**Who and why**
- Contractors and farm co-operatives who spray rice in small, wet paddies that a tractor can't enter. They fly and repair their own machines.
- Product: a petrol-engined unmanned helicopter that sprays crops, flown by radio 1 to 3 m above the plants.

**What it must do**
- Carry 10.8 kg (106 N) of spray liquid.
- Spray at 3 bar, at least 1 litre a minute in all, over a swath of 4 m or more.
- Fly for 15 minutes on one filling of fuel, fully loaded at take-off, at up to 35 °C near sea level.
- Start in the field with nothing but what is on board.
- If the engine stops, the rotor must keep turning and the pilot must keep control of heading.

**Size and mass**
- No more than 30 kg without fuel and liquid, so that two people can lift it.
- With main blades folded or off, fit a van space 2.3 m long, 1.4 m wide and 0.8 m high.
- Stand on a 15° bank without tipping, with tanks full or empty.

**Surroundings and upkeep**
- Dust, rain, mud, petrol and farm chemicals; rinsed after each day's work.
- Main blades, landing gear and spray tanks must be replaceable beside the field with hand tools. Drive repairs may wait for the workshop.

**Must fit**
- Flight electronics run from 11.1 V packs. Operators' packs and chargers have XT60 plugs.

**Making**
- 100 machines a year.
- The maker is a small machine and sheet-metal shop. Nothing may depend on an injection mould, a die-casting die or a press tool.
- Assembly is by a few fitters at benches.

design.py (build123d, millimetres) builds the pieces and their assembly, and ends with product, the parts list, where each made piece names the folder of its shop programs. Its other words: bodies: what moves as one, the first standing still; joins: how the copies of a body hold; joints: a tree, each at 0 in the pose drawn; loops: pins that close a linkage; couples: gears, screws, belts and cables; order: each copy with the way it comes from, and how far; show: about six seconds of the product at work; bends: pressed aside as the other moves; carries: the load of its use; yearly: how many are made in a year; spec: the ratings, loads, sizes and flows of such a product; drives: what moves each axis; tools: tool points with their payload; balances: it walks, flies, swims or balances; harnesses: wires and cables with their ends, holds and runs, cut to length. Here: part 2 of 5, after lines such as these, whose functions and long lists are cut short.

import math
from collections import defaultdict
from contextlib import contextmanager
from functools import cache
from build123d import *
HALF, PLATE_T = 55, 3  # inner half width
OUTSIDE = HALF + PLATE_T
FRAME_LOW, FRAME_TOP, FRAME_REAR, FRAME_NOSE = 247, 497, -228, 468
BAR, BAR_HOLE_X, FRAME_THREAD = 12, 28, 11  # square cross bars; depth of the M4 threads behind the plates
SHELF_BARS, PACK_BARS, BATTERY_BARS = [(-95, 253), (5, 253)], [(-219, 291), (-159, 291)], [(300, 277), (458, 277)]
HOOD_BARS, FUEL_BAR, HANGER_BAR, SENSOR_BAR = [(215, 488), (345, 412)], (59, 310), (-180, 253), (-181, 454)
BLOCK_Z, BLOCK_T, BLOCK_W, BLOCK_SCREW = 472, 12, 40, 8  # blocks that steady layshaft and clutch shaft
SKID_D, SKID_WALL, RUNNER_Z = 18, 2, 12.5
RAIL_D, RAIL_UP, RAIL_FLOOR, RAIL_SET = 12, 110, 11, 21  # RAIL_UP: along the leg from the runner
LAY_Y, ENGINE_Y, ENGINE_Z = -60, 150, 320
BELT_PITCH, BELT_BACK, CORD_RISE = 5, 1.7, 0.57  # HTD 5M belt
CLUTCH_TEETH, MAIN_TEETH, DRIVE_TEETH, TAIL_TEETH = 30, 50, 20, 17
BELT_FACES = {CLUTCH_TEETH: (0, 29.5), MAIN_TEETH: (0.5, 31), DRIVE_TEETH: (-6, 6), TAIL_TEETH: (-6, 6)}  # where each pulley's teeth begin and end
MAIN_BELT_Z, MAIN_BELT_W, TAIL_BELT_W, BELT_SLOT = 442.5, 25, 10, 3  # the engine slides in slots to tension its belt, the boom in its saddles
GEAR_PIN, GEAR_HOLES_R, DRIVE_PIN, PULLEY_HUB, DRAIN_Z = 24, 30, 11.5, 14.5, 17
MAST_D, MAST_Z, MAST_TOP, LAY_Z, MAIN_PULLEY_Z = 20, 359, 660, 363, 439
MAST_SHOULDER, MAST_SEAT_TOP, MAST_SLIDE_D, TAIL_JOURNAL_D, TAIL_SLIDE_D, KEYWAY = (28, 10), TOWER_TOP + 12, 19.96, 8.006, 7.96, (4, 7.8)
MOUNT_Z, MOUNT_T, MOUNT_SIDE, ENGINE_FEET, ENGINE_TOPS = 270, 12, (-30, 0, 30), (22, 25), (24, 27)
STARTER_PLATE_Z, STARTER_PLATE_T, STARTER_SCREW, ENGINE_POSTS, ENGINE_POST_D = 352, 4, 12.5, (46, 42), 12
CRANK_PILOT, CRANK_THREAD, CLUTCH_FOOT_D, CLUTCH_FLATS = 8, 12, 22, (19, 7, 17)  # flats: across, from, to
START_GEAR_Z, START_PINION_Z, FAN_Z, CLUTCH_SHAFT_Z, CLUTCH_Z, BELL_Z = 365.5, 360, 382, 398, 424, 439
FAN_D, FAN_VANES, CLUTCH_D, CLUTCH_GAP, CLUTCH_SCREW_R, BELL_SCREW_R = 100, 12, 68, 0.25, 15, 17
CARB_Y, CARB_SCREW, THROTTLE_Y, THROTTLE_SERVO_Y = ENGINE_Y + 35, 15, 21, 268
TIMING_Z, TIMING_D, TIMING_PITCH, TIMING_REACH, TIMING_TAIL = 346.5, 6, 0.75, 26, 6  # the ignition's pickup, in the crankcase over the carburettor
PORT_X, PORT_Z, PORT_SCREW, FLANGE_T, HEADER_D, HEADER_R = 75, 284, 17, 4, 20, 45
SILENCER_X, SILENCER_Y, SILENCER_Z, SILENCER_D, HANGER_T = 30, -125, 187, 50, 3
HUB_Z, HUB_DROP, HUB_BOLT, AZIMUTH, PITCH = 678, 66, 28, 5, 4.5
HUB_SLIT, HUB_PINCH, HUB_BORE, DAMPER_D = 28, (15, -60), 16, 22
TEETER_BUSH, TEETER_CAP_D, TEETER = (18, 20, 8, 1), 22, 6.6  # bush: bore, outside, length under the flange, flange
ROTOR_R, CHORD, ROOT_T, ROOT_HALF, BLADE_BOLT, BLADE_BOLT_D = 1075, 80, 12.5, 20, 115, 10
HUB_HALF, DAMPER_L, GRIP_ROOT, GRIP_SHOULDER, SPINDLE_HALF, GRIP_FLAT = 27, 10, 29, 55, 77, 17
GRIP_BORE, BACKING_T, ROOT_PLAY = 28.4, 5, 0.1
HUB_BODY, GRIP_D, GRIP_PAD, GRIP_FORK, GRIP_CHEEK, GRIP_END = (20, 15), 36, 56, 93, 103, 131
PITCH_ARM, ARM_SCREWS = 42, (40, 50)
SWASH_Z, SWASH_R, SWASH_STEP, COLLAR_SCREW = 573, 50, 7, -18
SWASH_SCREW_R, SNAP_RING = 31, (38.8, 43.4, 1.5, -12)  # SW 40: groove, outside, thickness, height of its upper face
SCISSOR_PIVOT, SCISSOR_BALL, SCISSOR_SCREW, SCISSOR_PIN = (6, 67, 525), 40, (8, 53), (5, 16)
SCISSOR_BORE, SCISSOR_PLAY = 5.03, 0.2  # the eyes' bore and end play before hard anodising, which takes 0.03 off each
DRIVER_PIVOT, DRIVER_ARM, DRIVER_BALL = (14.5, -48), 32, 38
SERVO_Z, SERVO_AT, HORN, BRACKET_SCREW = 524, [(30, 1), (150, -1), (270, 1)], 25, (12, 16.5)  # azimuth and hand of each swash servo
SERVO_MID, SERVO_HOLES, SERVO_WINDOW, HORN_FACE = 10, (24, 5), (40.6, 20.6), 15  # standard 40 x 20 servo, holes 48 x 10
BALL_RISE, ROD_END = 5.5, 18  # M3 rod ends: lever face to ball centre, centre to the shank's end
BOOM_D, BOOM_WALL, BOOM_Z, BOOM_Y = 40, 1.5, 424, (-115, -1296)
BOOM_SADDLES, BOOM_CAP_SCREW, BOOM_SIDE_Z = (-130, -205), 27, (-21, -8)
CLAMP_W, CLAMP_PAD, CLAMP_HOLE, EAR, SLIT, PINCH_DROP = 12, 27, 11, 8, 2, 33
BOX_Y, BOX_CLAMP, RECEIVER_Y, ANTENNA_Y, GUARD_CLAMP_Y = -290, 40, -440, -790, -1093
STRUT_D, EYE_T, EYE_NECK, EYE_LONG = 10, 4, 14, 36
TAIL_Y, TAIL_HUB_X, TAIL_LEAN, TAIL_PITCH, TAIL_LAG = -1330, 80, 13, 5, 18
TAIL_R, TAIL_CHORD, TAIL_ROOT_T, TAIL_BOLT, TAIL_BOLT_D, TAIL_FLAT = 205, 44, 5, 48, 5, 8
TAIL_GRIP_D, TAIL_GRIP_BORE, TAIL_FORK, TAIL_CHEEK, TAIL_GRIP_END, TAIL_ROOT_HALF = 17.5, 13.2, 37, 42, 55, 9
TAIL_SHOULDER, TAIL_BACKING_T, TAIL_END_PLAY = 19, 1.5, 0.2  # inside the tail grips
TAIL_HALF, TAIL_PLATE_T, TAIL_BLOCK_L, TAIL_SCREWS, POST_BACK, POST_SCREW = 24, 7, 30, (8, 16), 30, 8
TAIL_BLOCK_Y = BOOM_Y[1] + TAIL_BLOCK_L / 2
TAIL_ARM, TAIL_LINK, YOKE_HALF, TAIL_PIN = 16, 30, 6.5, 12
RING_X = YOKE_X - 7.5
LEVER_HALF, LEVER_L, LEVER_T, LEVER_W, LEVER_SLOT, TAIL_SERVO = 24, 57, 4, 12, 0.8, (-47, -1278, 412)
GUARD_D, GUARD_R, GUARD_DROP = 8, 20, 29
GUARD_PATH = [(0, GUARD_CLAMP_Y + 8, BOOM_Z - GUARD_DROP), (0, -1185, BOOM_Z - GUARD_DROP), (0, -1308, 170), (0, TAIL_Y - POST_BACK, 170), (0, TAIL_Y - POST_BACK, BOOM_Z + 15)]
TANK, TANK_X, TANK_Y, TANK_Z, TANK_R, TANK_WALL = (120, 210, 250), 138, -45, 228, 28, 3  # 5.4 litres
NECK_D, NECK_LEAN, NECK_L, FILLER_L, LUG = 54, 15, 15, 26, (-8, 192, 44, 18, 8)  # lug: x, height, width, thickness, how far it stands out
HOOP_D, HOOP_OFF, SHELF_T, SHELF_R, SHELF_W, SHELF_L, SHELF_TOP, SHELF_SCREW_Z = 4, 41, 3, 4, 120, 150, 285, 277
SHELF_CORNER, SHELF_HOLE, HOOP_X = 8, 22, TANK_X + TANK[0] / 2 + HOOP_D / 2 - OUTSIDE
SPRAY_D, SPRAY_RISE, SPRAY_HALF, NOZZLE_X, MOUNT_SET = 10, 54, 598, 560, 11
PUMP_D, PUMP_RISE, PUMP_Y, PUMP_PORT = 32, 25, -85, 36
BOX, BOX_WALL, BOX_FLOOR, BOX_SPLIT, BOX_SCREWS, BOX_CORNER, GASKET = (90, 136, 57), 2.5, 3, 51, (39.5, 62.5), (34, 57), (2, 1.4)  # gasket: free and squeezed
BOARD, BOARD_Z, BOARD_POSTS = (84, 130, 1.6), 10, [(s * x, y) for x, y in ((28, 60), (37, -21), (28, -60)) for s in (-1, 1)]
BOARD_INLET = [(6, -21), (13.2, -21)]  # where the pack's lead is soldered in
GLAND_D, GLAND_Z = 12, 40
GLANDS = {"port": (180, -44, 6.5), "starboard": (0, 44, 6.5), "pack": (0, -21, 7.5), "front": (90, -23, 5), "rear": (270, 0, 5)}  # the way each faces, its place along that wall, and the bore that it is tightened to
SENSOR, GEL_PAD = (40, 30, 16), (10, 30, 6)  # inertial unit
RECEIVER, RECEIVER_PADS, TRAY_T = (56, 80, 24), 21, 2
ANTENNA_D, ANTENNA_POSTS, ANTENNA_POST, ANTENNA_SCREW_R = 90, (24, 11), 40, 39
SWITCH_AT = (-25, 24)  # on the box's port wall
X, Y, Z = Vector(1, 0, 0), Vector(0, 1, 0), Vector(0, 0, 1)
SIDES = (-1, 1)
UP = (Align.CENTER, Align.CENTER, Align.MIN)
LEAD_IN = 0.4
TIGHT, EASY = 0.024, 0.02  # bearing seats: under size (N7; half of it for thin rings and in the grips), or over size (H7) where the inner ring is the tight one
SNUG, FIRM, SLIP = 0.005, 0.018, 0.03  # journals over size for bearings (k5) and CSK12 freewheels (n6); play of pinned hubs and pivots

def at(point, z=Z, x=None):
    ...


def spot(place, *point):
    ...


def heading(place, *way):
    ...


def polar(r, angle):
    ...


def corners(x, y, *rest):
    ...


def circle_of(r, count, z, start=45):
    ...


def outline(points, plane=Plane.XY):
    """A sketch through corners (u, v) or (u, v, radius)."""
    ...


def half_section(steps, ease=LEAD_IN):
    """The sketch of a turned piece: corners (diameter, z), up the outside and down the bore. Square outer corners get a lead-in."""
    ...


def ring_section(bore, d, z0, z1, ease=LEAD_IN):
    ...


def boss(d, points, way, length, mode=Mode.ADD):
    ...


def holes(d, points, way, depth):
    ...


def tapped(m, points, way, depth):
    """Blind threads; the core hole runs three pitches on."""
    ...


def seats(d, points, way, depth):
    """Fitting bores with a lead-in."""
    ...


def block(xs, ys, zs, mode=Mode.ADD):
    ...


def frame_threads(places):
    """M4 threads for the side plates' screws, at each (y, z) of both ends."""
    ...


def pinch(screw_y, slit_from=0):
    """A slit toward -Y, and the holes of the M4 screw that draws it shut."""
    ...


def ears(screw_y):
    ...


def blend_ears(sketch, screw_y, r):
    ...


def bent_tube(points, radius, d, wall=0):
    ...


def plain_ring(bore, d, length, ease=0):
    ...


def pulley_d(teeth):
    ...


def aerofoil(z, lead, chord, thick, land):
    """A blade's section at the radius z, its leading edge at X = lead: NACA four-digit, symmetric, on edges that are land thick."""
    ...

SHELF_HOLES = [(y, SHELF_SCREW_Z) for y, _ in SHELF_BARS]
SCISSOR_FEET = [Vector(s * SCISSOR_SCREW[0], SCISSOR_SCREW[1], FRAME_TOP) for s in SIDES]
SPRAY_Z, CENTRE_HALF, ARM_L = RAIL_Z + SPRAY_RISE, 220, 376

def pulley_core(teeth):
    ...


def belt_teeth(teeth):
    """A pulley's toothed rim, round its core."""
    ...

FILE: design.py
@cache
def make_clutch_shaft():
    """Centres on the crank's journal; a 19 mm spanner draws it down the M10 end with 40 N m, on the fan's hub."""
    flange, seat, top = CLUTCH_Z - CLUTCH_SHAFT_Z, BELL_Z + 1 - CLUTCH_SHAFT_Z, BLOCK_Z + 9 - CLUTCH_SHAFT_Z
    with BuildPart() as shaft:
        revolve(half_section([(0, 0), (CLUTCH_FOOT_D, 0), (CLUTCH_FOOT_D, flange - 5), (39, flange - 5), (39, flange), (15.47, flange), (15.47, seat), (12 + SNUG, seat), (12 + SNUG, top), (0, top)]), Axis.Z)
        tapped(10, [(0, 0, 0)], Z, CRANK_PILOT + CRANK_THREAD + 3)
        seats(12, [(0, 0, 0)], Z, CRANK_PILOT + 1)
        for s in SIDES:
            block((-CLUTCH_FOOT_D, CLUTCH_FOOT_D), (s * CLUTCH_FLATS[0] / 2, s * CLUTCH_FOOT_D), CLUTCH_FLATS[1:], Mode.SUBTRACT)
        holes(4.5, circle_of(CLUTCH_SCREW_R, 4, flange), -Z, 5)
    return shaft.part


@cache
def make_clutch():
    """Two leading shoes on spring necks, cut from one disc; they stand clear at idle and meet the lining at 2900 rpm."""
    thick, slot_r, slot_w, sweep_angle = 9, 23, 5.5, 135
    with BuildPart() as clutch:
        with BuildSketch():
            Circle(CLUTCH_D / 2 - CLUTCH_GAP)
            for start in (20, 200):
                SlotArc(Edge.make_circle(slot_r, start_angle=start, end_angle=start + sweep_angle), slot_w, mode=Mode.SUBTRACT)
                with Locations(Rot(0, 0, start + sweep_angle) * Pos(slot_r + 10, 0)):
                    Rectangle(20, slot_w, mode=Mode.SUBTRACT)
                with Locations(polar(26, start)):
                    Circle(5.5, mode=Mode.SUBTRACT)
        extrude(amount=thick)
        seats(15.5, [(0, 0, 0)], Z, thick)
        holes(4, circle_of(CLUTCH_SCREW_R, 4, 0), Z, thick)
    return clutch.part


@cache
def make_clutch_bell():
    with BuildPart() as bell:
        revolve(half_section([(CLUTCH_D + 4, -18), (CLUTCH_D + 9, -18), (CLUTCH_D + 9, 0), (27, 0), (27, -3), (CLUTCH_D + 4, -3)]), Axis.Z)
        holes(4.5, circle_of(BELL_SCREW_R, 4, 0), -Z, 3)
        holes(8, circle_of(29, 8, 0, 22.5), -Z, 3)  # vents
    return bell.part


@cache
def make_clutch_lining():
    return plain_ring(CLUTCH_D, CLUTCH_D + 3.9, 14, LEAD_IN)


@cache
def make_clutch_pulley():
    d, flange, top, seat = pulley_core(CLUTCH_TEETH), BELT_FACES[CLUTCH_TEETH][1], 32, 24 - TIGHT / 2
    with BuildPart() as pulley:
        revolve(half_section([(seat, -3), (26.96, -3), (26.96, 0), (d, 0), (d, flange), (26.96, flange), (26.96, top), (seat, top), (seat, top - 7),
                              (20, top - 7), (20, 7), (seat, 7)]), Axis.Z)
        belt_teeth(CLUTCH_TEETH)
        tapped(4, circle_of(BELL_SCREW_R, 4, 0), Z, 9)
        tapped(3, circle_of(BELL_SCREW_R, 4, flange), -Z, 7)
    return pulley.part


@cache
def make_clutch_flange():
    """The main belt runs between this and the bell."""
    with BuildPart() as flange:
        revolve(ring_section(27.2, pulley_d(CLUTCH_TEETH) + 6, 0, 1, 0), Axis.Z)
        holes(3.4, circle_of(BELL_SCREW_R, 4, 0), Z, 1)
    return flange.part


def header_path(side):
    """From the port, which is the origin, to the silencer."""
    across, down = side * (SILENCER_X - PORT_X), SILENCER_Z - PORT_Z
    return [(0, 0, -1), (0, 0, down), (across, SILENCER_Y + 60 - ENGINE_Y, down), (across, SILENCER_Y + 2 - ENGINE_Y, down)]


@cache
def make_port_header():
    return bent_tube(header_path(-1), HEADER_R, HEADER_D, 1)


@cache
def make_starboard_header():
    port = make_port_header()
    with BuildPart() as header:
        add(port)
        mirror(about=Plane.YZ, mode=Mode.REPLACE)
    return header.part


@cache
def make_header_flange():
    with BuildPart() as flange:
        extrude(outline(corners(14, PORT_SCREW + 6.5, 8)), FLANGE_T, Z)
        holes(HEADER_D + 0.2, [(0, 0)], Z, FLANGE_T)
        holes(4.5, [(0, s * PORT_SCREW) for s in SIDES], Z, FLANGE_T)
    return flange.part


@cache
def make_silencer_hanger():
    top = HANGER_BAR[1] - SILENCER_Z
    with BuildPart() as hanger:
        with BuildSketch():
            SlotCenterToCenter(2 * SILENCER_X, SILENCER_D + 14)
            add(outline([(-42, 0), (42, 0), (36, top + 6, 5), (-36, top + 6, 5)]))
            add(outline([(-24, 36, 5), (24, 36, 5), (22, top - 10, 5), (-22, top - 10, 5)]), mode=Mode.SUBTRACT)
        extrude(amount=HANGER_T)
        holes(SILENCER_D + 4, [(s * SILENCER_X, 0) for s in SIDES], Z, HANGER_T)
        holes(4.5, [(s * BAR_HOLE_X, top) for s in SIDES], Z, HANGER_T)
    return hanger.part


# ---------------------------------------------------------------- swashplate and head

@cache
def make_servo_bracket():
    """Y = 0 is the face for the servo's flange; the foot points at the mast."""
    half, thick, foot, mid = 29, 8, 4, SERVO_Z - FRAME_TOP
    with BuildPart() as bracket:
        block((-half, half), (0, thick), (0, mid + 10))
        extrude(outline([(-half, thick), (half, thick), (17, 23, 4), (-17, 23, 4)]), foot, Z)
        block((-SERVO_WINDOW[0] / 2, SERVO_WINDOW[0] / 2), (0, thick), (mid - SERVO_WINDOW[1] / 2, mid + 10), Mode.SUBTRACT)
        holes(3, [(x, 0, mid + z) for x, z in corners(*SERVO_HOLES)], Y, thick)
        holes(4.5, [(s * BRACKET_SCREW[0], BRACKET_SCREW[1]) for s in SIDES], Z, foot)
    return bracket.part


@cache
def make_scissor_post():
    """Carries the scissors that keep the lower ring from turning"""
    (x, y, z), foot, side = Vector(SCISSOR_PIVOT) - Z * FRAME_TOP, 4, 10
    with BuildPart() as post:
        extrude(outline([(-x - side, SCISSOR_SCREW[1] - 6, 2), (x + side, SCISSOR_SCREW[1] - 6, 2), (x + side, y + side / 2), (-x - side, y + side / 2, 2)]), foot, Z)
        block((x, x + side), (y - side / 2, y + side / 2), (foot, z + side / 2))
        holes(4, [(x, y, z)], X, side)
        holes(4.5, [(p.X, p.Y) for p in SCISSOR_FEET], Z, foot)
    return post.part


@cache
def make_mast_collar():
    """Carries the rotor's weight on the top bearing."""
    screw_y = COLLAR_SCREW
    with BuildPart() as collar:
        with BuildSketch() as plan:
            Circle(15)
            add(ears(screw_y))
            blend_ears(plan, screw_y, 3.5)
        extrude(amount=5, both=True)
        boss(26, [(0, 0, -6)], Z, 1)
        seats(MAST_D, [(0, 0, -6)], Z, 11)
        pinch(screw_y)
    return collar.part


def star(d, arms):
    """A ring's outside with arms 10 wide, each (azimuth, reach)."""
    with BuildSketch() as plan:
        Circle(d / 2)
        add([Rot(0, 0, azimuth) * outline([(0, -5), (reach, -5, 1.5), (reach, 5, 1.5), (0, 5)]) for azimuth, reach in arms])
        fillet([v for v in plan.vertices() if abs(math.hypot(v.X, v.Y) - d / 2) < 1e-4 and abs(v.Y) > 1e-4], 5.5)
    return plan.sketch


@cache
def make_swash_lower_ring():
    reach, low, top = SWASH_R - BALL_RISE, -14, -2
    plan = star(60, [*((a, reach) for a, _ in SERVO_AT), (90, SCISSOR_BALL + 5)])
    with BuildPart() as ring:
        extrude(Pos(0, 0, low) * plan, top - low, Z)
        seats(52 - TIGHT, [(0, 0, top)], -Z, 10)
        holes(48, [(0, 0, low)], Z, top - low)
        for a, _ in SERVO_AT:
            tapped(3, [(*polar(reach, a), -SWASH_STEP)], -Vector(polar(1, a)), 8)
        holes(3, [(5, SCISSOR_BALL, -SWASH_STEP)], -X, 10)
        holes(3, [(*polar(SWASH_SCREW_R, a), low) for a, _ in SERVO_AT], Z, top - low)
    return ring.part


@cache
def make_swash_retainer():
    """Shuts the bearing's outer ring in the lower ring"""
    plan = star(60, [(a, SWASH_SCREW_R + 5) for a, _ in SERVO_AT])
    with BuildPart() as plate:
        extrude(plan, 1, Z)
        holes(49, [(0, 0)], Z, 1)
        holes(3.4, [polar(SWASH_SCREW_R, a) for a, _ in SERVO_AT], Z, 1)
    return plate.part


@cache
def make_swash_upper_ring():
    reach, top, low, (groove_d, ring_d, ring_t, ring_z) = PITCH_ARM - BALL_RISE, 12, -15.5, SNAP_RING
    plan = star(44, [(90, reach), (270, reach), (0, DRIVER_BALL + 5)])
    with BuildPart() as ring:
        extrude(Pos(0, 0, 2) * plan, top - 2, Z)
        boss(43, [(0, 0, -2)], Z, 4)
        boss(39.92, [(0, 0, low)], Z, -2 - low)
        revolve(ring_section(groove_d, ring_d, ring_z - ring_t - 0.1, ring_z, 0), Axis.Z, mode=Mode.SUBTRACT)
        seats(35 - TIGHT, [(0, 0, top)], -Z, top + 6)
        holes(31, [(0, 0, low)], Z, -low)
        for s in SIDES:
            tapped(3, [(0, s * reach, SWASH_STEP)], Y * -s, 8)
        holes(3, [(DRIVER_BALL, -5, SWASH_STEP)], Y, 10)
    return ring.part


@cache
def make_scissor_arm():
    """A long eye at each end keeps it square on its pins."""
    long, eyes, width = SCISSOR_PIN[1] - SCISSOR_PLAY, [(0, 0), (DRIVER_ARM, 0)], 9
    with BuildPart() as arm:
        block((0, DRIVER_ARM), (-width / 2, width / 2), (0, 6))
        boss(width, eyes, Z, long)
        holes(SCISSOR_BORE, eyes, Z, long)
    return arm.part


@cache
def make_scissor_link():
    """Hangs from the elbow along X and takes a rod end."""
    with BuildPart() as link:
        extrude(outline([(-4.5, -4.5, 4.5), (18, -4.5, 1), (18, 4.5, 1), (-4.5, 4.5, 4.5)]), 4.5, both=True)
        holes(4, [(0, 0, -4.5)], Z, 9)
        tapped(3, [(18, 0, 0)], -X, 10)
    return link.part


@cache
def make_rotor_hub():
    """The spindle lies along X through the origin, the teeter pin along Y. Two screws draw the slit foot shut on the mast."""
    half_x, half_y = HUB_BODY
    with BuildPart() as hub:
        extrude(outline([(-half_y, -HUB_DROP, 2), (half_y, -HUB_DROP, 2), (half_y, 19, 7), (-half_y, 19, 7)], Plane.YZ), half_x, both=True)
        boss(28, [(-HUB_HALF, 0, 0)], X, 2 * HUB_HALF)
        holes(HUB_BORE, [(-HUB_HALF, 0, 0)], X, 2 * HUB_HALF)
        for s in SIDES:
            seats(DAMPER_D, [(s * HUB_HALF, 0, 0)], X * -s, DAMPER_L)
        seats(MAST_D, [(0, 0, -HUB_DROP)], Z, HUB_DROP - (HUB_Z - MAST_TOP) + 1)
        holes(6.1, [(-half_x, 0, -HUB_BOLT)], X, 2 * half_x)
        for s in SIDES:
            seats(TEETER_BUSH[1], [(0, s * half_y, 0)], Y * -s, 2 * half_y)
        block((-half_x, half_x), (-SLIT / 2, SLIT / 2), (-HUB_DROP, HUB_SLIT - HUB_DROP), Mode.SUBTRACT)
        for d, way in ((4.5, Y), (4, -Y)):
            holes(d, [(s * HUB_PINCH[0], 0, HUB_PINCH[1]) for s in SIDES], way, half_y)
        tapped(4, [(DRIVER_PIVOT[0], -half_y, DRIVER_PIVOT[1])], Y, 9)
    return hub.part


TEETER_HALF = HUB_BODY[1] + TEETER_BUSH[3] + 0.05


@cache
def make_teeter_pin():
    """The spindle passes through it; its ends rock in two bushes, which carry lift and drive torque at 12 MPa"""
    with BuildPart() as pin:
        revolve(ring_section(0, TEETER_BUSH[0] - SLIP, -TEETER_HALF, TEETER_HALF), Axis.Z)
        holes(12 + SLIP, [(0, -TEETER_BUSH[0], 0)], Y, 2 * TEETER_BUSH[0])
        for s in SIDES:
            tapped(4, [(0, 0, s * TEETER_HALF)], Z * -s, 6.2)
    return pin.part


@cache
def make_teeter_cap():
    with BuildPart() as cap:
        revolve(half_section([(4.2, 0), (TEETER_CAP_D, 0), (TEETER_CAP_D, 1.5), (14, 3), (4.2, 3)]), Axis.Z)
    return cap.part


@cache
def make_spindle():
    with BuildPart() as spindle:
        revolve(ring_section(0, 12, -SPINDLE_HALF, SPINDLE_HALF), Axis.Z)
        for s in SIDES:
            tapped(8, [(0, 0, s * SPINDLE_HALF)], Z * -s, 16)
    return spindle.part


@cache
def make_damper():  # squeezed a tenth between spindle and hub
    return plain_ring(11.6, DAMPER_D + 0.5, DAMPER_L, 0.5)


@cache
def make_spindle_washer():
    return plain_ring(8.2, 15.5, 2.5, LEAD_IN)


@cache
def make_backing_ring():
    """Backs the 51101's shaft washer under its balls, and bears on the 6001's inner ring"""
    with BuildPart() as ring:
        revolve(half_section([(12.1, 0), (24, 0), (24, BACKING_T - 1), (17, BACKING_T - 1), (17, BACKING_T), (12.1, BACKING_T)], 0.3), Axis.Z)
    return ring.part


def blade_grip_blank():
    """A 6901 goes in from the root; the 51101 that takes the blade's pull, and a 6001, go in through the fork."""
    inner, outer, clear, land = 24 - TIGHT / 2, 28 - TIGHT / 2, GRIP_BORE, SPINDLE_HALF - 9
    with BuildPart() as blank:
        revolve(half_section([(inner, GRIP_ROOT), (GRIP_D - 6, GRIP_ROOT), (GRIP_D, GRIP_ROOT + 5), (GRIP_D, GRIP_END - 6), (GRIP_D - 4, GRIP_END), (clear, GRIP_END), (clear, SPINDLE_HALF + 1),
                              (outer, SPINDLE_HALF), (outer, land), (26.4, land), (26.4, GRIP_SHOULDER), (18, GRIP_SHOULDER), (18, GRIP_ROOT + 6), (inner, GRIP_ROOT + 6)]), Axis.Z)
    return blank.part


@cache
def make_blade_grip():
    """Z runs out from the mast, X toward the leading edge."""
    blank, across = blade_grip_blank(), (-GRIP_D, GRIP_D)
    with BuildPart() as grip:
        add(blank)
        block(across, [s * (ROOT_T + ROOT_PLAY) / 2 for s in SIDES], (GRIP_FORK, GRIP_END), Mode.SUBTRACT)
        for s in SIDES:
            block(across, (s * GRIP_FLAT, s * GRIP_D), (GRIP_CHEEK, GRIP_END), Mode.SUBTRACT)
        block((GRIP_FLAT, GRIP_D), across, (GRIP_ROOT, GRIP_PAD), Mode.SUBTRACT)
        holes(BLADE_BOLT_D + 0.1, [(0, -GRIP_D, BLADE_BOLT)], Y, 2 * GRIP_D)
        holes(4, [(0, 0, z) for z in ARM_SCREWS], X, GRIP_D)
    return grip.part


def cheek_pad(bore, root_t, half, bolt_d):
    """Bonded into a fork once the bearings are through, it makes the cheek solid and flat under the blade bolt"""
    with BuildPart() as pad:
        Cylinder(bore / 2 - SLIP, 2 * half)
        block((-bore, bore), (-bore, (root_t + ROOT_PLAY) / 2), (-half, half), Mode.SUBTRACT)
        holes(bolt_d + 0.1, [(0, 0, 0)], Y, bore)
    return pad.part


@cache
def make_cheek_pad():
    return cheek_pad(GRIP_BORE, ROOT_T, GRIP_END - BLADE_BOLT - 1, BLADE_BOLT_D)


@cache
def make_tail_cheek_pad():
    return cheek_pad(TAIL_GRIP_BORE, TAIL_ROOT_T, TAIL_GRIP_END - TAIL_BOLT - 0.5, TAIL_BOLT_D)


@cache
def make_pitch_arm():
    """In the grip's coordinates."""
    back = GRIP_FLAT + 6
    with BuildPart() as arm:
        extrude(outline([(GRIP_FLAT, 28, 3), (PITCH_ARM - 7, BALL_RISE, 3), (PITCH_ARM + 5, BALL_RISE, 1.5), (PITCH_ARM + 5, 15, 3), (PITCH_ARM - 4, 15, 6),
                         (back, 33, 6), (back, ARM_SCREWS[1] + 5, 1.5), (GRIP_FLAT, ARM_SCREWS[1] + 5)], Plane.XZ), 5, both=True)
        holes(4.5, [(GRIP_FLAT, 0, z) for z in ARM_SCREWS], X, 6)
        holes(3, [(PITCH_ARM, 0, 0)], Z, 15)
    return arm.part


def blade(bolt, root_half, root_t, bolt_d, rows):
    """A flat root round the bolt, then ruled through rows (radius, leading edge, chord, thickness, land)."""
    neck = bolt + 1.5 * root_half
    with BuildPart() as wing:
        extrude(outline([(-root_half, bolt - root_half, 0.8 * root_half), (root_half, bolt - root_half, 0.8 * root_half), (root_half, neck), (-root_half, neck)], Plane.XZ), root_t / 2, both=True)
        loft([aerofoil(*row) for row in [(neck, root_half, 2 * root_half, root_t, root_t), *rows]], ruled=True)
        holes(bolt_d, [(0, -root_t, bolt)], Y, 2 * root_t)
    return wing.part


@cache
def make_main_blade():  # pulls 5.2 kN
    return blade(BLADE_BOLT, ROOT_HALF, ROOT_T, BLADE_BOLT_D + 0.1, [(235, 23, CHORD, 10, 1.2), (ROTOR_R - 45, 23, CHORD, 7, 1.2), (ROTOR_R, 10, CHORD - 16, 5, 1.2)])


# ---------------------------------------------------------------- boom and tail

@cache
def make_tail_boom():
    return plain_ring(BOOM_D - 2 * BOOM_WALL, BOOM_D, BOOM_Y[0] - BOOM_Y[1])


@cache
def make_boom_saddle():
    with BuildPart() as saddle:
        extrude(outline([(-HALF, -27), (HALF, -27), (HALF, -0.5), (-HALF, -0.5)], Plane.XZ), 7, both=True)
        holes(BOOM_D, [(0, -10, 0)], Y, 20)
        tapped(4, [(s * BOOM_CAP_SCREW, 0, -0.5) for s in SIDES], -Z, FRAME_THREAD)
        frame_threads([(0, z) for z in BOOM_SIDE_Z])
    return saddle.part


@cache
def make_boom_cap():
    with BuildPart() as cap:
        extrude(outline([(-33, 0.5), (33, 0.5), (33, 16, 2), (21, 16, 6), (11, 25, 14), (-11, 25, 14), (-21, 16, 6), (-33, 16, 2)], Plane.XZ), 7, both=True)
        holes(BOOM_D, [(0, -10, 0)], Y, 20)
        holes(4.5, [(s * BOOM_CAP_SCREW, 0, 0) for s in SIDES], Z, 16)
    return cap.part


@cache
def make_boom_clamp():
    """Z runs aft along the boom, Y up; the pad carries box, receiver or antenna."""
    with BuildPart() as clamp:
        with BuildSketch() as plan:
            Circle(BOOM_D / 2 + 3.5)
            add(ears(-PINCH_DROP))
            add(outline([(-15, 0), (15, 0), (15, CLAMP_PAD, 1), (-15, CLAMP_PAD, 1)]))
            fillet([v for v in plan.vertices() if 15 < abs(v.Y) < 24], 3.5)
        extrude(amount=CLAMP_W / 2, both=True)
        seats(BOOM_D, [(0, 0, -CLAMP_W / 2)], Z, CLAMP_W)
        tapped(3, [(s * CLAMP_HOLE, CLAMP_PAD, 0) for s in SIDES], -Y, 7)
        pinch(-PINCH_DROP)
    return clamp.part


def twin_clamp(d, small_d, apart, width):
    """One screw closes both bores: d at the origin, small_d under it."""
    screw_y = -apart - small_d / 2 - 6
    with BuildPart() as clamp:
        with BuildSketch() as plan:
            Circle(d / 2 + 3.5)
            add(ears(screw_y))
            blend_ears(plan, screw_y, 5.5)
        extrude(amount=width / 2, both=True)
        seats(d, [(0, 0, width / 2)], -Z, width)
        seats(small_d, [(0, -apart, width / 2)], -Z, width)
        pinch(screw_y)
    return clamp.part


@cache
def make_guard_clamp():
    return twin_clamp(BOOM_D, GUARD_D, GUARD_DROP, CLAMP_W)


@cache
def make_tail_guard():
    return bent_tube([Vector(p) - Vector(GUARD_PATH[0]) for p in GUARD_PATH], GUARD_R, GUARD_D, 1)


STRUT_FRONT, STRUT_REAR = Vector(OUTSIDE + EYE_T / 2, *PACK_BARS[0]), Vector(EAR + EYE_T / 2, ANTENNA_Y, BOOM_Z - PINCH_DROP)
STRUT_RUN = Vector(0, STRUT_REAR.Y - STRUT_FRONT.Y, STRUT_REAR.Z - STRUT_FRONT.Z)
STRUT_TOE = math.degrees(math.atan2(STRUT_FRONT.X - STRUT_REAR.X, STRUT_RUN.length))
STRUT_FLOOR = EYE_NECK + 6
STRUT_L = math.floor((STRUT_FRONT - STRUT_REAR).length - 2 * STRUT_FLOOR)


@cache
def make_strut_eye():
    """The socket runs along X; the tongue is set over so that it lies flat on the frame."""
    tongue = [tuple(spot(Rot(0, 0, STRUT_TOE), x, y))[:2] for x, y in ((EYE_NECK - 3, EYE_T / 2), (-6, EYE_T / 2), (-6, -EYE_T / 2), (EYE_NECK - 3, -EYE_T / 2))]
    with BuildPart() as eye:
        extrude(outline([(*tongue[0], 3.5), tongue[1], tongue[2], (*tongue[3], 3.5), (EYE_NECK + 4, -7, 2), (EYE_LONG, -7), (EYE_LONG, 7), (EYE_NECK + 4, 7, 2)]), 7, both=True)
        holes(STRUT_D + 0.1, [(STRUT_FLOOR, 0, 0)], X, EYE_LONG)
        holes(4.5, [polar(-5, STRUT_TOE + 90)], Vector(polar(1, STRUT_TOE + 90)), 10)
    return eye.part


@cache
def make_boom_strut():
    return plain_ring(STRUT_D - 2, STRUT_D, STRUT_L)


@cache
def make_tail_block():
    with BuildPart() as clamp:
        with BuildSketch() as plan:
            RectangleRounded(2 * TAIL_HALF, 45, 2)
            add(ears(-PINCH_DROP))
            blend_ears(plan, -PINCH_DROP, 5.5)
        extrude(amount=TAIL_BLOCK_L / 2, both=True)
        seats(BOOM_D, [(0, 0, -TAIL_BLOCK_L / 2)], Z, TAIL_BLOCK_L)
        for s in SIDES:
            tapped(3, [(s * TAIL_HALF, y, z) for z, y in corners(*TAIL_SCREWS)], X * -s, 6)
        pinch(-PINCH_DROP)
    return clamp.part


@cache
def make_tail_plate():
    """X points to the nose; z = 0 is the inner face."""
    mid = TAIL_BLOCK_Y - TAIL_Y
    front, rear = mid + TAIL_BLOCK_L / 2, -POST_BACK - 7
    with BuildPart() as plate:
        extrude(outline([(rear, -15, 4), (20, -21, 20), (front, -21, 2), (front, 21, 2), (20, 21, 20), (rear, 15, 4)]), TAIL_PLATE_T, Z)
        seats(19 - TIGHT / 2, [(0, 0, 0)], Z, 6)
        holes(15, [(0, 0)], Z, TAIL_PLATE_T)
        holes(14, [(22, 0)], Z, TAIL_PLATE_T)
        holes(9, [(-17.5, 0)], Z, TAIL_PLATE_T)
        holes(3.4, [(mid + x, y) for x, y in corners(*TAIL_SCREWS)] + [(-POST_BACK, s * POST_SCREW) for s in SIDES], Z, TAIL_PLATE_T)
    return plate.part


@cache
def make_tail_post():
    with BuildPart() as post:
        Box(2 * TAIL_HALF, 14, 28)
        holes(8, [(s * 14, -7, 0) for s in SIDES], Y, 14)
        holes(GUARD_D, [(0, 0, -14)], Z, 28)
        holes(3, [(0, 0, s * POST_SCREW) for s in SIDES], -Y, 7)
        for s in SIDES:
            tapped(3, [(s * TAIL_HALF, 0, z * POST_SCREW) for z in SIDES], X * -s, 8)
    return post.part


@cache
def make_tail_shaft():
    """Z is the machine's x."""
    with BuildPart() as shaft:
        revolve(half_section([(0, -TAIL_HALF - 6), (TAIL_JOURNAL_D, -TAIL_HALF - 6), (TAIL_JOURNAL_D, TAIL_HALF + 6), (TAIL_SLIDE_D, TAIL_HALF + 7), (TAIL_SLIDE_D, TAIL_HUB_X + 9), (0, TAIL_HUB_X + 9)]), Axis.Z)
        holes(3, [(0, -5, DRIVE_PIN)], Y, 10)
        block((-5, 5), (3.5, 5), (TAIL_HUB_X - 4, TAIL_HUB_X + 4), Mode.SUBTRACT)
    return shaft.part


@cache
def make_tail_hub():
    """Z runs along the blades, Y along the shaft."""
    steps = [(16, 8), (8, 8), (8, 10 - TAIL_END_PLAY), (6, 10 - TAIL_END_PLAY), (6, 30), (0, 30)]
    with BuildPart() as hub:
        revolve(half_section([(d, -z) for d, z in steps[::-1]] + steps, 0.3), Axis.Z)
        for s in SIDES:
            tapped(3, [(0, 0, s * 30)], Z * -s, 8)
        holes(8, [(0, -10, 0)], Y, 20)
        holes(4, [(0, 0, 0)], -X, 10)
    return hub.part


def tail_grip_blank():
    """Turned with a collar, from which the pitch arm is milled."""
    collar, d, seat = 2 * TAIL_ARM + 10, TAIL_GRIP_D, 13 - TIGHT / 2
    with BuildPart() as blank:
        revolve(half_section([(seat, 9.5), (collar, 9.5), (collar, 14.5), (d, 14.5), (d, TAIL_GRIP_END), (13.2, TAIL_GRIP_END), (13.2, 31), (seat, 30),
                              (seat, TAIL_SHOULDER), (10, TAIL_SHOULDER), (10, 15), (seat, 15)], 0.3), Axis.Z)
    return blank.part


@cache
def make_tail_grip():
    blank = tail_grip_blank()
    with BuildPart() as grip:
        add(blank)
        extrude(outline([(-9, -9, 9), (3, -9, 9), (TAIL_ARM + 4, -3, 3), (TAIL_ARM + 4, 3, 3), (3, 9, 9), (-9, 9, 9)]), TAIL_GRIP_END, Z, mode=Mode.INTERSECT)
        block((-10, 10), [s * (TAIL_ROOT_T + ROOT_PLAY) / 2 for s in SIDES], (TAIL_FORK, TAIL_GRIP_END), Mode.SUBTRACT)
        for s in SIDES:
            block((-10, 10), (s * TAIL_FLAT, s * 10), (TAIL_CHEEK, TAIL_GRIP_END), Mode.SUBTRACT)
        holes(TAIL_BOLT_D + 0.1, [(0, -10, TAIL_BOLT)], Y, 20)
        holes(3, [(TAIL_ARM, 0, 0)], Z, 20)
    return grip.part


@cache
def make_tail_blade():  # pulls 0.8 kN
    return blade(TAIL_BOLT, TAIL_ROOT_HALF, TAIL_ROOT_T, TAIL_BOLT_D + 0.1, [(86, 12, TAIL_CHORD, 4.5, 0.8), (TAIL_R - 16, 12, TAIL_CHORD, 3.5, 0.8), (TAIL_R, -2, TAIL_CHORD - 14, 2.5, 0.8)])


@cache
def make_tail_backing_ring():  # passes the blade's pull from the thrust bearing to the outboard bearing's inner ring only
    return plain_ring(6.1, 8, TAIL_BACKING_T)


@cache
def make_tail_washer():
    return plain_ring(3.2, 8, 1.5)


@cache
def make_slider_sleeve():
    """z = 0 is the middle of the slider's bearing."""
    with BuildPart() as sleeve:
        revolve(half_section([(8, -4), (12.5, -4), (12.5, -2.5), (10, -2.5), (10, 11.5), (8, 11.5)], 0.3), Axis.Z)
    return sleeve.part


@cache
def make_slider_yoke():
    with BuildPart() as yoke:
        extrude(outline(corners(TAIL_ARM + 4, YOKE_HALF, 1)), 4, both=True)
        boss(12.5, [(0, 0, -5)], Z, 1)
        seats(9.97, [(0, 0, -5)], Z, 9)
        holes(3, [(s * TAIL_ARM, -YOKE_HALF, 0) for s in SIDES], Y, 2 * YOKE_HALF)
    return yoke.part


@cache
def make_slider_ring():
    """The lever's fork takes it by a pin above and a pin below, so that it is pushed on the shaft's axis."""
    lug = LEVER_HALF - 0.5
    side = [(4, -lug, 1), (12, -5, 12), (12, 5, 12), (4, lug, 1)]
    with BuildPart() as ring:
        extrude(outline(side + [(-x, -y, r) for x, y, r in side], Plane.XY.offset(-3.5)), 6.5, Z)
        seats(19 - TIGHT / 2, [(0, 0, 3)], -Z, 5.5)
        holes(16, [(0, 0, 0)], -Z, 4)
        for s in SIDES:
            tapped(3, [(0, s * lug, 0)], Y * -s, 7)
    return ring.part


@cache
def make_tail_link():
    with BuildPart() as link:
        with BuildSketch():
            with Locations((TAIL_LINK / 2, 0)):
                SlotCenterToCenter(TAIL_LINK, 7.5)
        extrude(amount=2.8)
        holes(4, [(0, 0), (TAIL_LINK, 0)], Z, 3)
    return link.part


@cache
def make_tail_lever():
    """A fork round its block, on a 684 in each arm; the long lower arm takes the rod. Z is the pivot and points down."""
    inner, outer, throat, back = LEVER_HALF, LEVER_HALF + LEVER_T, -8, -18
    with BuildPart() as lever:
        extrude(outline([(back, -outer, 6), (POST_BACK + 6, -outer, 1), (POST_BACK + 6, -inner, 1), (throat, -inner, 3.2), (throat, inner, 3.2),
                         (LEVER_L + 5, inner, 1), (LEVER_L + 5, outer, 1), (back, outer, 6)], Plane.XZ), LEVER_W / 2, both=True)
        with BuildSketch():
            with Locations((POST_BACK + 0.25, 0)):
                SlotCenterToCenter(LEVER_SLOT, 4)
        extrude(amount=outer, both=True, mode=Mode.SUBTRACT)
        holes(8.99, [(0, 0, -outer)], Z, 2 * outer)
        holes(3, [(LEVER_L, 0, inner)], Z, LEVER_T)
    return lever.part


@cache
def make_lever_block():
    """X = 0 lies on the starboard tail plate; a boss at each end meets the inner ring of one of the lever's bearings."""
    pivot = RING_X - TAIL_HALF - TAIL_PLATE_T
    with BuildPart() as bracket:
        block((0, 16), (-4, 4), (1 - LEVER_HALF, LEVER_HALF - 1))
        boss(5.5, [(pivot, 0, -LEVER_HALF)], Z, 2 * LEVER_HALF)
        holes(3.4, [(0, 0, s * POST_SCREW) for s in SIDES], X, 16)
        for s in SIDES:
            tapped(3, [(pivot, 0, s * LEVER_HALF)], Z * -s, 8)
    return bracket.part


TAIL_MOUNT = Vector(-TAIL_HALF - TAIL_PLATE_T, TAIL_SERVO[1] - SERVO_MID, BOOM_Z - TAIL_SCREWS[1])


@cache
def make_tail_servo_mount():
    """A fork on the port tail plate's lower screws."""
    half, spine, mid = 29, 4, TAIL_SERVO[0] - TAIL_MOUNT.X
    with BuildPart() as mount:
        extrude(outline([(0, -half), (0, half), (mid - 10, half, 3), (mid - 10, -half, 3)]), 4, both=True)
        block((mid - 10, -spine), (-SERVO_WINDOW[0] / 2, SERVO_WINDOW[0] / 2), (-4, 4), Mode.SUBTRACT)
        holes(3, [(mid + x, y, -4) for y, x in corners(*SERVO_HOLES)], Z, 8)
        holes(3.4, [(0, TAIL_BLOCK_Y + s * TAIL_SCREWS[0] - TAIL_MOUNT.Y, 0) for s in SIDES], -X, spine)
    return mount.part


# ---------------------------------------------------------------- sprayer

NECK = Pos(0, 0, TANK[2]) * Rot(0, NECK_LEAN, 0)


def spray_tank_body(inset=0):
    """X points outboard; a lug for the hand stands on each end."""
    lug_x, lug_z, lug_w, lug_t, lug_out = LUG
    with BuildPart() as lugs:
        with Locations((lug_x, 0, lug_z)):
            Box(lug_w - 2 * inset, TANK[1] + 2 * (lug_out - inset), lug_t - 2 * inset)
        fillet(lugs.edges(), 6 - inset)
    with BuildPart() as body:
        with Locations((0, 0, TANK[2] / 2)):
            Box(*(size - 2 * inset for size in TANK))
        fillet(body.edges(), TANK_R - inset)
        boss(NECK_D - 2 * inset, [spot(NECK, 0, 0, -15)], heading(NECK, 0, 0, 1), NECK_L + 15 - inset)
        fillet(body.edges(Select.NEW), 1 + inset)
        add(lugs.part)
        fillet([e for e in body.edges() if abs(abs(e.center().Y) - TANK[1] / 2 + inset) < 1e-6 and abs(e.center().Z - lug_z) < lug_t], 1 + inset)
    return body.part


@cache
def make_spray_tank():
    outer, room = spray_tank_body(), spray_tank_body(TANK_WALL)
    with BuildPart() as tank:
        add(outer)
        add(room, mode=Mode.SUBTRACT)
        holes(NECK_D - 8, [spot(NECK, 0, 0, NECK_L)], heading(NECK, 0, 0, -1), 2 * TANK_WALL)
        holes(12, [(0, 0, 0)], Z, 2 * TANK_WALL)
    return tank.part

@cache
def make_tank_shelf():
    """X = 0 lies on the side plate, z = 0 is the underside."""
    low = TANK_Z - SHELF_T
    top = SHELF_TOP - low
    with BuildPart() as shelf:
        extrude(outline([(0, 0, SHELF_R + SHELF_T), (SHELF_L, 0), (SHELF_L, SHELF_T), (SHELF_T, SHELF_T, SHELF_R), (SHELF_T, top), (0, top)], Plane.XZ), SHELF_W / 2, both=True)
        fillet(shelf.edges().filter_by(Axis.Z).group_by(Axis.X)[-1], SHELF_CORNER)
        holes(SHELF_HOLE, [(TANK_X - OUTSIDE, 0)], Z, SHELF_T)
        with BuildSketch():
            with Locations(*[(HOOP_X + 10, s * HOOP_OFF) for s in SIDES]):
                SlotCenterToCenter(20, 4.5)
        extrude(amount=SHELF_T, mode=Mode.SUBTRACT)
        holes(4.5, [(0, y - TANK_Y, z - low) for y, z in SHELF_BARS + SHELF_HOLES], X, SHELF_T)
    return shelf.part


HOOP_PATH = [(TANK[0] / 2 + HOOP_D / 2, 0, -15), (TANK[0] / 2 + HOOP_D / 2, 0, TANK[2] + HOOP_D / 2), (HALF - 7 - TANK_X, 0, TANK[2] + HOOP_D / 2)]


@cache
def make_tank_hoop():
    return bent_tube(HOOP_PATH, TANK_R + HOOP_D / 2, HOOP_D)


@cache
def make_arm_mount():
    """Pinches the rail along Z; the spray tubes meet in its head, along X."""
    screw_y, head = -RAIL_D / 2 - 6, 21
    with BuildPart() as mount:
        extrude(outline([(-EAR, screw_y - 5, 2), (EAR, screw_y - 5, 2), (EAR, SPRAY_RISE - 9, 8), (head, SPRAY_RISE - 9, 2), (head, SPRAY_RISE + 10, 2),
                         (-head, SPRAY_RISE + 10, 2), (-head, SPRAY_RISE - 9, 2), (-EAR, SPRAY_RISE - 9, 8)]), 8, both=True)
        seats(RAIL_D, [(0, 0, 8)], -Z, 16)
        holes(SPRAY_D, [(-head, SPRAY_RISE, 0)], X, 2 * head)
        holes(4, [(s * MOUNT_SET, SPRAY_RISE, 0) for s in SIDES], Y, 10)
        pinch(screw_y)
    return mount.part


@cache
def make_centre_tube():
    return plain_ring(SPRAY_D - 3, SPRAY_D, 2 * CENTRE_HALF)


@cache
def make_spray_arm():
    return plain_ring(SPRAY_D - 3, SPRAY_D, ARM_L)


@cache
def make_pump_clamp():
    return twin_clamp(PUMP_D, RAIL_D, PUMP_RISE, 16)


# ---------------------------------------------------------------- electrics

def gland_place(name):
    """On the box's outside; Z points out."""
    facing, along, _ = GLANDS[name]
    return Rot(0, 0, facing) * at((BOX[facing % 180 > 0] / 2, along, GLAND_Z), X, Y)


def box_plan():
    return outline(corners(BOX[0] / 2, BOX[1] / 2, 6))


def box_room(gap=0):
    """The plan inside the walls and the corner posts."""
    (x, y), (u, v) = (size / 2 - BOX_WALL - gap for size in BOX[:2]), (size - gap for size in BOX_CORNER)
    quarter = [(x, v, 1), (u, v, 3 + gap), (u, y, 1)]
    half = [(a, -b, r) for a, b, r in quarter[::-1]] + quarter
    return outline(half + [(-a, -b, r) for a, b, r in half])


@cache
def make_box_base():
    """A sealed tub: all plugs are inside, and the leads leave by glands."""
    with BuildPart() as base:
        extrude(box_plan(), BOX_SPLIT, Z)
        extrude(Pos(0, 0, BOX_FLOOR) * box_room(), BOX_SPLIT, Z, mode=Mode.SUBTRACT)
        boss(7, BOARD_POSTS, Z, BOARD_Z)
        holes(2.3, [(*p, BOARD_Z) for p in BOARD_POSTS], -Z, 8.4)
        holes(2.3, corners(*BOX_SCREWS, BOX_SPLIT), -Z, 10)
        holes(3.4, corners(CLAMP_HOLE, BOX_CLAMP), Z, BOX_FLOOR)
        holes(6.4, [(-BOX[0] / 2, *SWITCH_AT)], X, BOX_WALL)
        for place in map(gland_place, GLANDS):
            holes(GLAND_D + 0.4, [place.position], heading(place, 0, 0, -1), BOX_WALL)
    return base.part


@cache
def make_box_gasket():
    with BuildPart() as gasket:
        extrude(box_plan(), GASKET[0], Z)
        extrude(box_room(), GASKET[0], Z, mode=Mode.SUBTRACT)
        holes(6.4, corners(*BOX_SCREWS), Z, GASKET[0])
    return gasket.part


@cache
def make_box_cover():
    """Four pips land on the tub when the gasket is squeezed by three tenths."""
    under = BOX_SPLIT + GASKET[1]
    with BuildPart() as cover:
        extrude(Pos(0, 0, under) * box_plan(), BOX[2] - under, Z)
        chamfer(cover.edges().group_by(Axis.Z)[-1], 1.5)
        boss(6, corners(*BOX_SCREWS, BOX_SPLIT), Z, GASKET[1])
        holes(3.2, corners(*BOX_SCREWS), Z, BOX[2])
    return cover.part


@cache
def make_control_board():
    with BuildPart() as board:
        extrude(box_room((BOX[0] - BOARD[0]) / 2 - BOX_WALL), BOARD[2], Z)
        holes(3.2, BOARD_POSTS, Z, BOARD[2])
        holes(2.7, BOARD_INLET, Z, BOARD[2])
    return board.part


@cache
def make_sensor_plate():
    with BuildPart() as plate:
        extrude(outline(corners(BAR_HOLE_X + 7, SENSOR[1] / 2 + 1, 4)), TRAY_T, Z)
        holes(4.5, [(s * BAR_HOLE_X, 0) for s in SIDES], Z, TRAY_T)
    return plate.part


def clamp_plate(half_x, half_y, more=()):
    with BuildPart() as plate:
        extrude(outline(corners(half_x, half_y, 5)), TRAY_T, Z)
        holes(3.4, [(s * CLAMP_HOLE, 0) for s in SIDES] + list(more), Z, TRAY_T)
    return plate.part


@cache
def make_receiver_plate():
    return clamp_plate(RECEIVER[0] / 2, RECEIVER[1] / 2 + 2)


@cache
def make_antenna_plate():
    return clamp_plate(ANTENNA_POSTS[0] + 5, ANTENNA_POSTS[1] + 5, corners(*ANTENNA_POSTS))


# ---------------------------------------------------------------- standard parts

SCREW_HEADS = {"ISO4762": {3: (5.5, 3, 2.5), 4: (7, 4, 3), 5: (8.5, 5, 4), 6: (10, 6, 5), 8: (13, 8, 6)}, "ISO7380": {3: (5.7, 1.65, 2), 4: (7.6, 2.2, 2.5)},
               "DIN7984": {5: (8.5, 3.5, 3), 10: (16, 6, 7)}}  # diameter, height, key
NUTS = {3: (5.5, 2.4, 4), 4: (7, 3.2, 5), 5: (8, 4.7, 6.2), 6: (10, 5.2, 7), 10: (16, 8.4, 11.4)}  # across flats, hexagon's height, whole height
WASHERS = {5: (5.3, 10, 1), 6: (6.4, 12, 1.6), 10: (10.5, 20, 2)}
SHOULDER_SCREWS = {4: (3, 5, 6.5, 2.5, 2), 5: (4, 7, 8.5, 3, 2.5)}  # thread, its length, head diameter and height, key
BEARINGS = {"6004": (20, 42, 12), "6001": (12, 28, 8), "6000": (10, 26, 8), "6808": (40, 52, 7), "684": (4, 9, 4),
            "6901": (12, 24, 6), "698": (8, 19, 6), "686": (6, 13, 5), "6800": (10, 19, 5), "3808": (40, 52, 10)}
THRUSTS = {"51104": (20, 35, 10), "51101": (12, 26, 9), "F6-12M": (6, 12, 4.5)}


def hexagon(across, z=0):
    return outline([p[:2] for p in circle_of(across / math.sqrt(3), 6, 0, 0)], Plane.XY.offset(z))


@cache
def make_screw(standard, m, length):
    d, high, key = SCREW_HEADS[standard][m]
    head = [(d, 0.9 * high), (0.9 * d, high)] if standard != "ISO7380" else [(d, 0.15 * high), (0.9 * d, 0.4 * high), (0.42 * d, high)]
    with BuildPart() as screw:
        revolve(half_section([(0, -length), (0.8 * m, -length), (m, 0.1 * m - length), (m, 0), (d, 0), *head, (0, high)], 0), Axis.Z)
        extrude(hexagon(key, 0.45 * high), high, Z, mode=Mode.SUBTRACT)
    return screw.part


@cache
def make_set_screw(m, length):
    with BuildPart() as screw:
        revolve(half_section([(0, -length), (0.77 * m, -length), (m, 0.12 * m - length), (m, 0), (0, 0)], 0), Axis.Z)
        extrude(hexagon(m / 2), m / 2, -Z, mode=Mode.SUBTRACT)
    return screw.part


@cache
def make_shoulder_screw(d, length):
    m, threaded, head, high, key = SHOULDER_SCREWS[d]
    with BuildPart() as screw:
        revolve(half_section([(0, -length - threaded), (m, -length - threaded), (m, -length), (d - SLIP, -length), (d - SLIP, 0), (head, 0), (head, high), (0, high)], 0.15), Axis.Z)
        extrude(hexagon(key, 1), high, Z, mode=Mode.SUBTRACT)
    return screw.part


@cache
def make_tapping_screw(length):
    with BuildPart() as screw:
        revolve(half_section([(0, -length), (0.6, -length), (2.9, 2.3 - length), (2.9, 0), (5.5, 0), (5.5, 1.4), (3.6, 2.4), (0, 2.4)], 0), Axis.Z)
    return screw.part


@cache
def make_lock_nut(m):
    across, high, whole = NUTS[m]
    with BuildPart() as nut:
        extrude(hexagon(across), high, Z)
        with Locations((0, 0, high)):
            Cone(0.47 * across, 0.4 * across, whole - high, align=UP)
        holes(m, [(0, 0, 0)], Z, whole)
    return nut.part


@cache
def make_wing_nut():
    with BuildPart() as nut:
        Cone(4, 3.2, 5.2, align=UP)
        extrude(outline([(-3, 1.8), (3, 1.8), (7.7, 5), (10, 9.2), (6.8, 10.4), (2.5, 5), (-2.5, 5), (-6.8, 10.4), (-10, 9.2), (-7.7, 5)], Plane.XZ), 0.8, both=True)
        holes(4, [(0, 0, 0)], Z, 11)
    return nut.part


@cache
def make_dowel(d, length):
    return plain_ring(0, d, length, d / 10)


@cache
def make_spring_pin(d, length):
    """As its hole squeezes it."""
    return plain_ring(d / 2, d, length, d / 10)


@cache
def make_plain(bore, d, length):
    return plain_ring(bore, d, length)


@cache
def make_bearing(name, outer):
    bore, d, width = BEARINGS[name]
    between = bore + 0.32 * (d - bore)
    return plain_ring(between + 0.6, d, width, 0.3) if outer else plain_ring(bore, between, width)


@cache
def make_freewheel(outer):
    return plain_ring(19, 32, 10, 0.3) if outer else plain_ring(12, 18.4, 10)


@cache
def make_thrust(name, housing):
    """The shaft washer with its cage, or the housing washer; each is half the height."""
    bore, d, high = THRUSTS[name]
    return plain_ring(bore + 0.4, d, high / 2) if housing else plain_ring(bore, d - 0.4, high / 2)


@cache
def make_standoff(m, length, stud=0):
    with BuildPart() as post:
        extrude(hexagon(NUTS[m][0]), length, Z)
        holes(m, [(0, 0, 0)], Z, 12)
        if stud:
            boss(m, [(0, 0, length)], Z, stud)
        else:
            holes(m, [(0, 0, length)], -Z, 12)
    return post.part


@cache
def make_rod(length):
    with BuildPart() as rod:
        revolve(ring_section(0, 3, -length, 0, 0.3), Axis.Z)
    return rod.part


@cache
def make_rod_end():
    with BuildPart() as eye:
        Cylinder(6, 4)
        block((0, 9), (-2.2, 2.2), (-2, 2))
        boss(6.2, [(8, 0, 0)], X, ROD_END - 8)
        Sphere(4.03, mode=Mode.SUBTRACT)
        holes(3, [(ROD_END, 0, 0)], -X, 9.5)
    return eye.part


@cache
def make_rod_end_ball():
    with BuildPart() as ball:
        Sphere(4)
        boss(4.6, [(0, 0, -BALL_RISE)], Z, 10)
        holes(3.1, [(0, 0, -BALL_RISE)], Z, 10)
    return ball.part


@cache
def make_swash_ball():
    with BuildPart() as ball:
        Sphere(14.5)
        Box(40, 40, 16, mode=Mode.INTERSECT)
        holes(MAST_D, [(0, 0, -8)], Z, 16)
    return ball.part


@cache
def make_swash_bearing_race():
    with BuildPart() as race:
        Cylinder(17.5, 12)
        Sphere(14.54, mode=Mode.SUBTRACT)
    return race.part


@cache
def make_teeter_bush():
    bore, d, long, flange = TEETER_BUSH
    with BuildPart() as bush:
        revolve(half_section([(bore, -long), (d, -long), (d, 0), (TEETER_CAP_D, 0), (TEETER_CAP_D, flange), (bore, flange)], 0.2), Axis.Z)
    return bush.part


@cache
def make_snap_ring():
    bore, d, thick, top = SNAP_RING
    with BuildPart() as ring:
        revolve(ring_section(bore, d, top - thick, top, 0), Axis.Z)
        block((0, d), (-1.5, 1.5), (top - thick, top), Mode.SUBTRACT)
    return ring.part


@cache
def make_gland(bore):
    with BuildPart() as gland:
        revolve(half_section([(bore, -8), (GLAND_D, -8), (GLAND_D, 6), (14, 6), (14, 14), (10, 17), (bore, 17)], 0), Axis.Z)
        for z, high in ((0, 3), (6, 6)):
            extrude(hexagon(15, z), high, Z)
        holes(bore, [(0, 0, 0)], Z, 17)
    return gland.part


@cache
def make_tube_plug():
    bore = SKID_D - 2 * SKID_WALL
    ribs = [corner for z in range(-9, 0, 3) for corner in ((bore, z), (bore + 0.8, z + 2), (bore, z + 2))]
    with BuildPart() as plug:
        revolve(half_section([(0, -10), (bore - 1, -10), *ribs, (bore, 0), (SKID_D, 0), (SKID_D, 2), (12, 4), (0, 4)], 0), Axis.Z)
    return plug.part


@cache
def make_rubber_buffer():
    with BuildPart() as buffer:
        Cylinder(10, TANK_X - TANK[0] / 2 - OUTSIDE, align=UP)
        holes(4, [(0, 0, 0)], Z, 12)
    return buffer.part


@cache
def make_strap(width, high):
    with BuildPart() as strap:
        extrude(outline(corners(width / 2 + 1.5, high / 2 + 1.5, 1.5), Plane.XZ), 10, both=True)
        Box(width, 20, high, mode=Mode.SUBTRACT)
    return strap.part


@cache
def make_main_belt():  # its back only
    def loop(rise):
        big, small, span = pulley_d(MAIN_TEETH) / 2 + rise, pulley_d(CLUTCH_TEETH) / 2 + rise, ENGINE_Y - LAY_Y
        lean = math.degrees(math.asin((big - small) / span))
        rear, front = [Vector(polar(big, a)) for a in (180 - lean, 270, lean)], [Vector(polar(small, a)) + Y * span for a in (lean, 90, 180 - lean)]
        return Face(Wire([Edge.make_three_point_arc(*rear), Edge.make_line(rear[2], front[0]), Edge.make_three_point_arc(*front), Edge.make_line(front[2], rear[0])]))
    with BuildPart() as belt:
        extrude(loop(BELT_BACK), MAIN_BELT_W, Z)
        extrude(loop(0.03), MAIN_BELT_W, Z, mode=Mode.SUBTRACT)
    return belt.part


@cache
def make_tail_belt():  # a quarter twist: the port strand goes over the tail pulley; its back only
    front, rear, span, stations = *(pulley_d(t) / 2 + 0.03 + BELT_BACK / 2 for t in (DRIVE_TEETH, TAIL_TEETH)), TAIL_Y - LAY_Y, 12
    def section(s, u):
        return Pos(s * front * (1 - u), span * u, -s * rear * u) * Rot(0, 90 * u, 0) * outline(corners(BELT_BACK / 2, TAIL_BELT_W / 2), Plane.XZ)
    with BuildPart() as belt:
        revolve(section(-1, 0), Axis.Z, 180)
        revolve(section(-1, 1), Axis((0, span, 0), X), 180)
        for s in SIDES:
            loft([section(s, k / stations) for k in range(stations + 1)], ruled=True)
    return belt.part


# ---------------------------------------------------------------- bought units

PORT_HOLES = [(x, y, PORT_Z - ENGINE_Z) for x, y in corners(PORT_X, PORT_SCREW)]
ENGINE_BOTTOM, ENGINE_TOP, PLUG_X = MOUNT_Z + MOUNT_T - ENGINE_Z, STARTER_PLATE_Z - ENGINE_Z, 134
TIMING_HOLE = (0, CARB_Y - ENGINE_Y, TIMING_Z - ENGINE_Z)
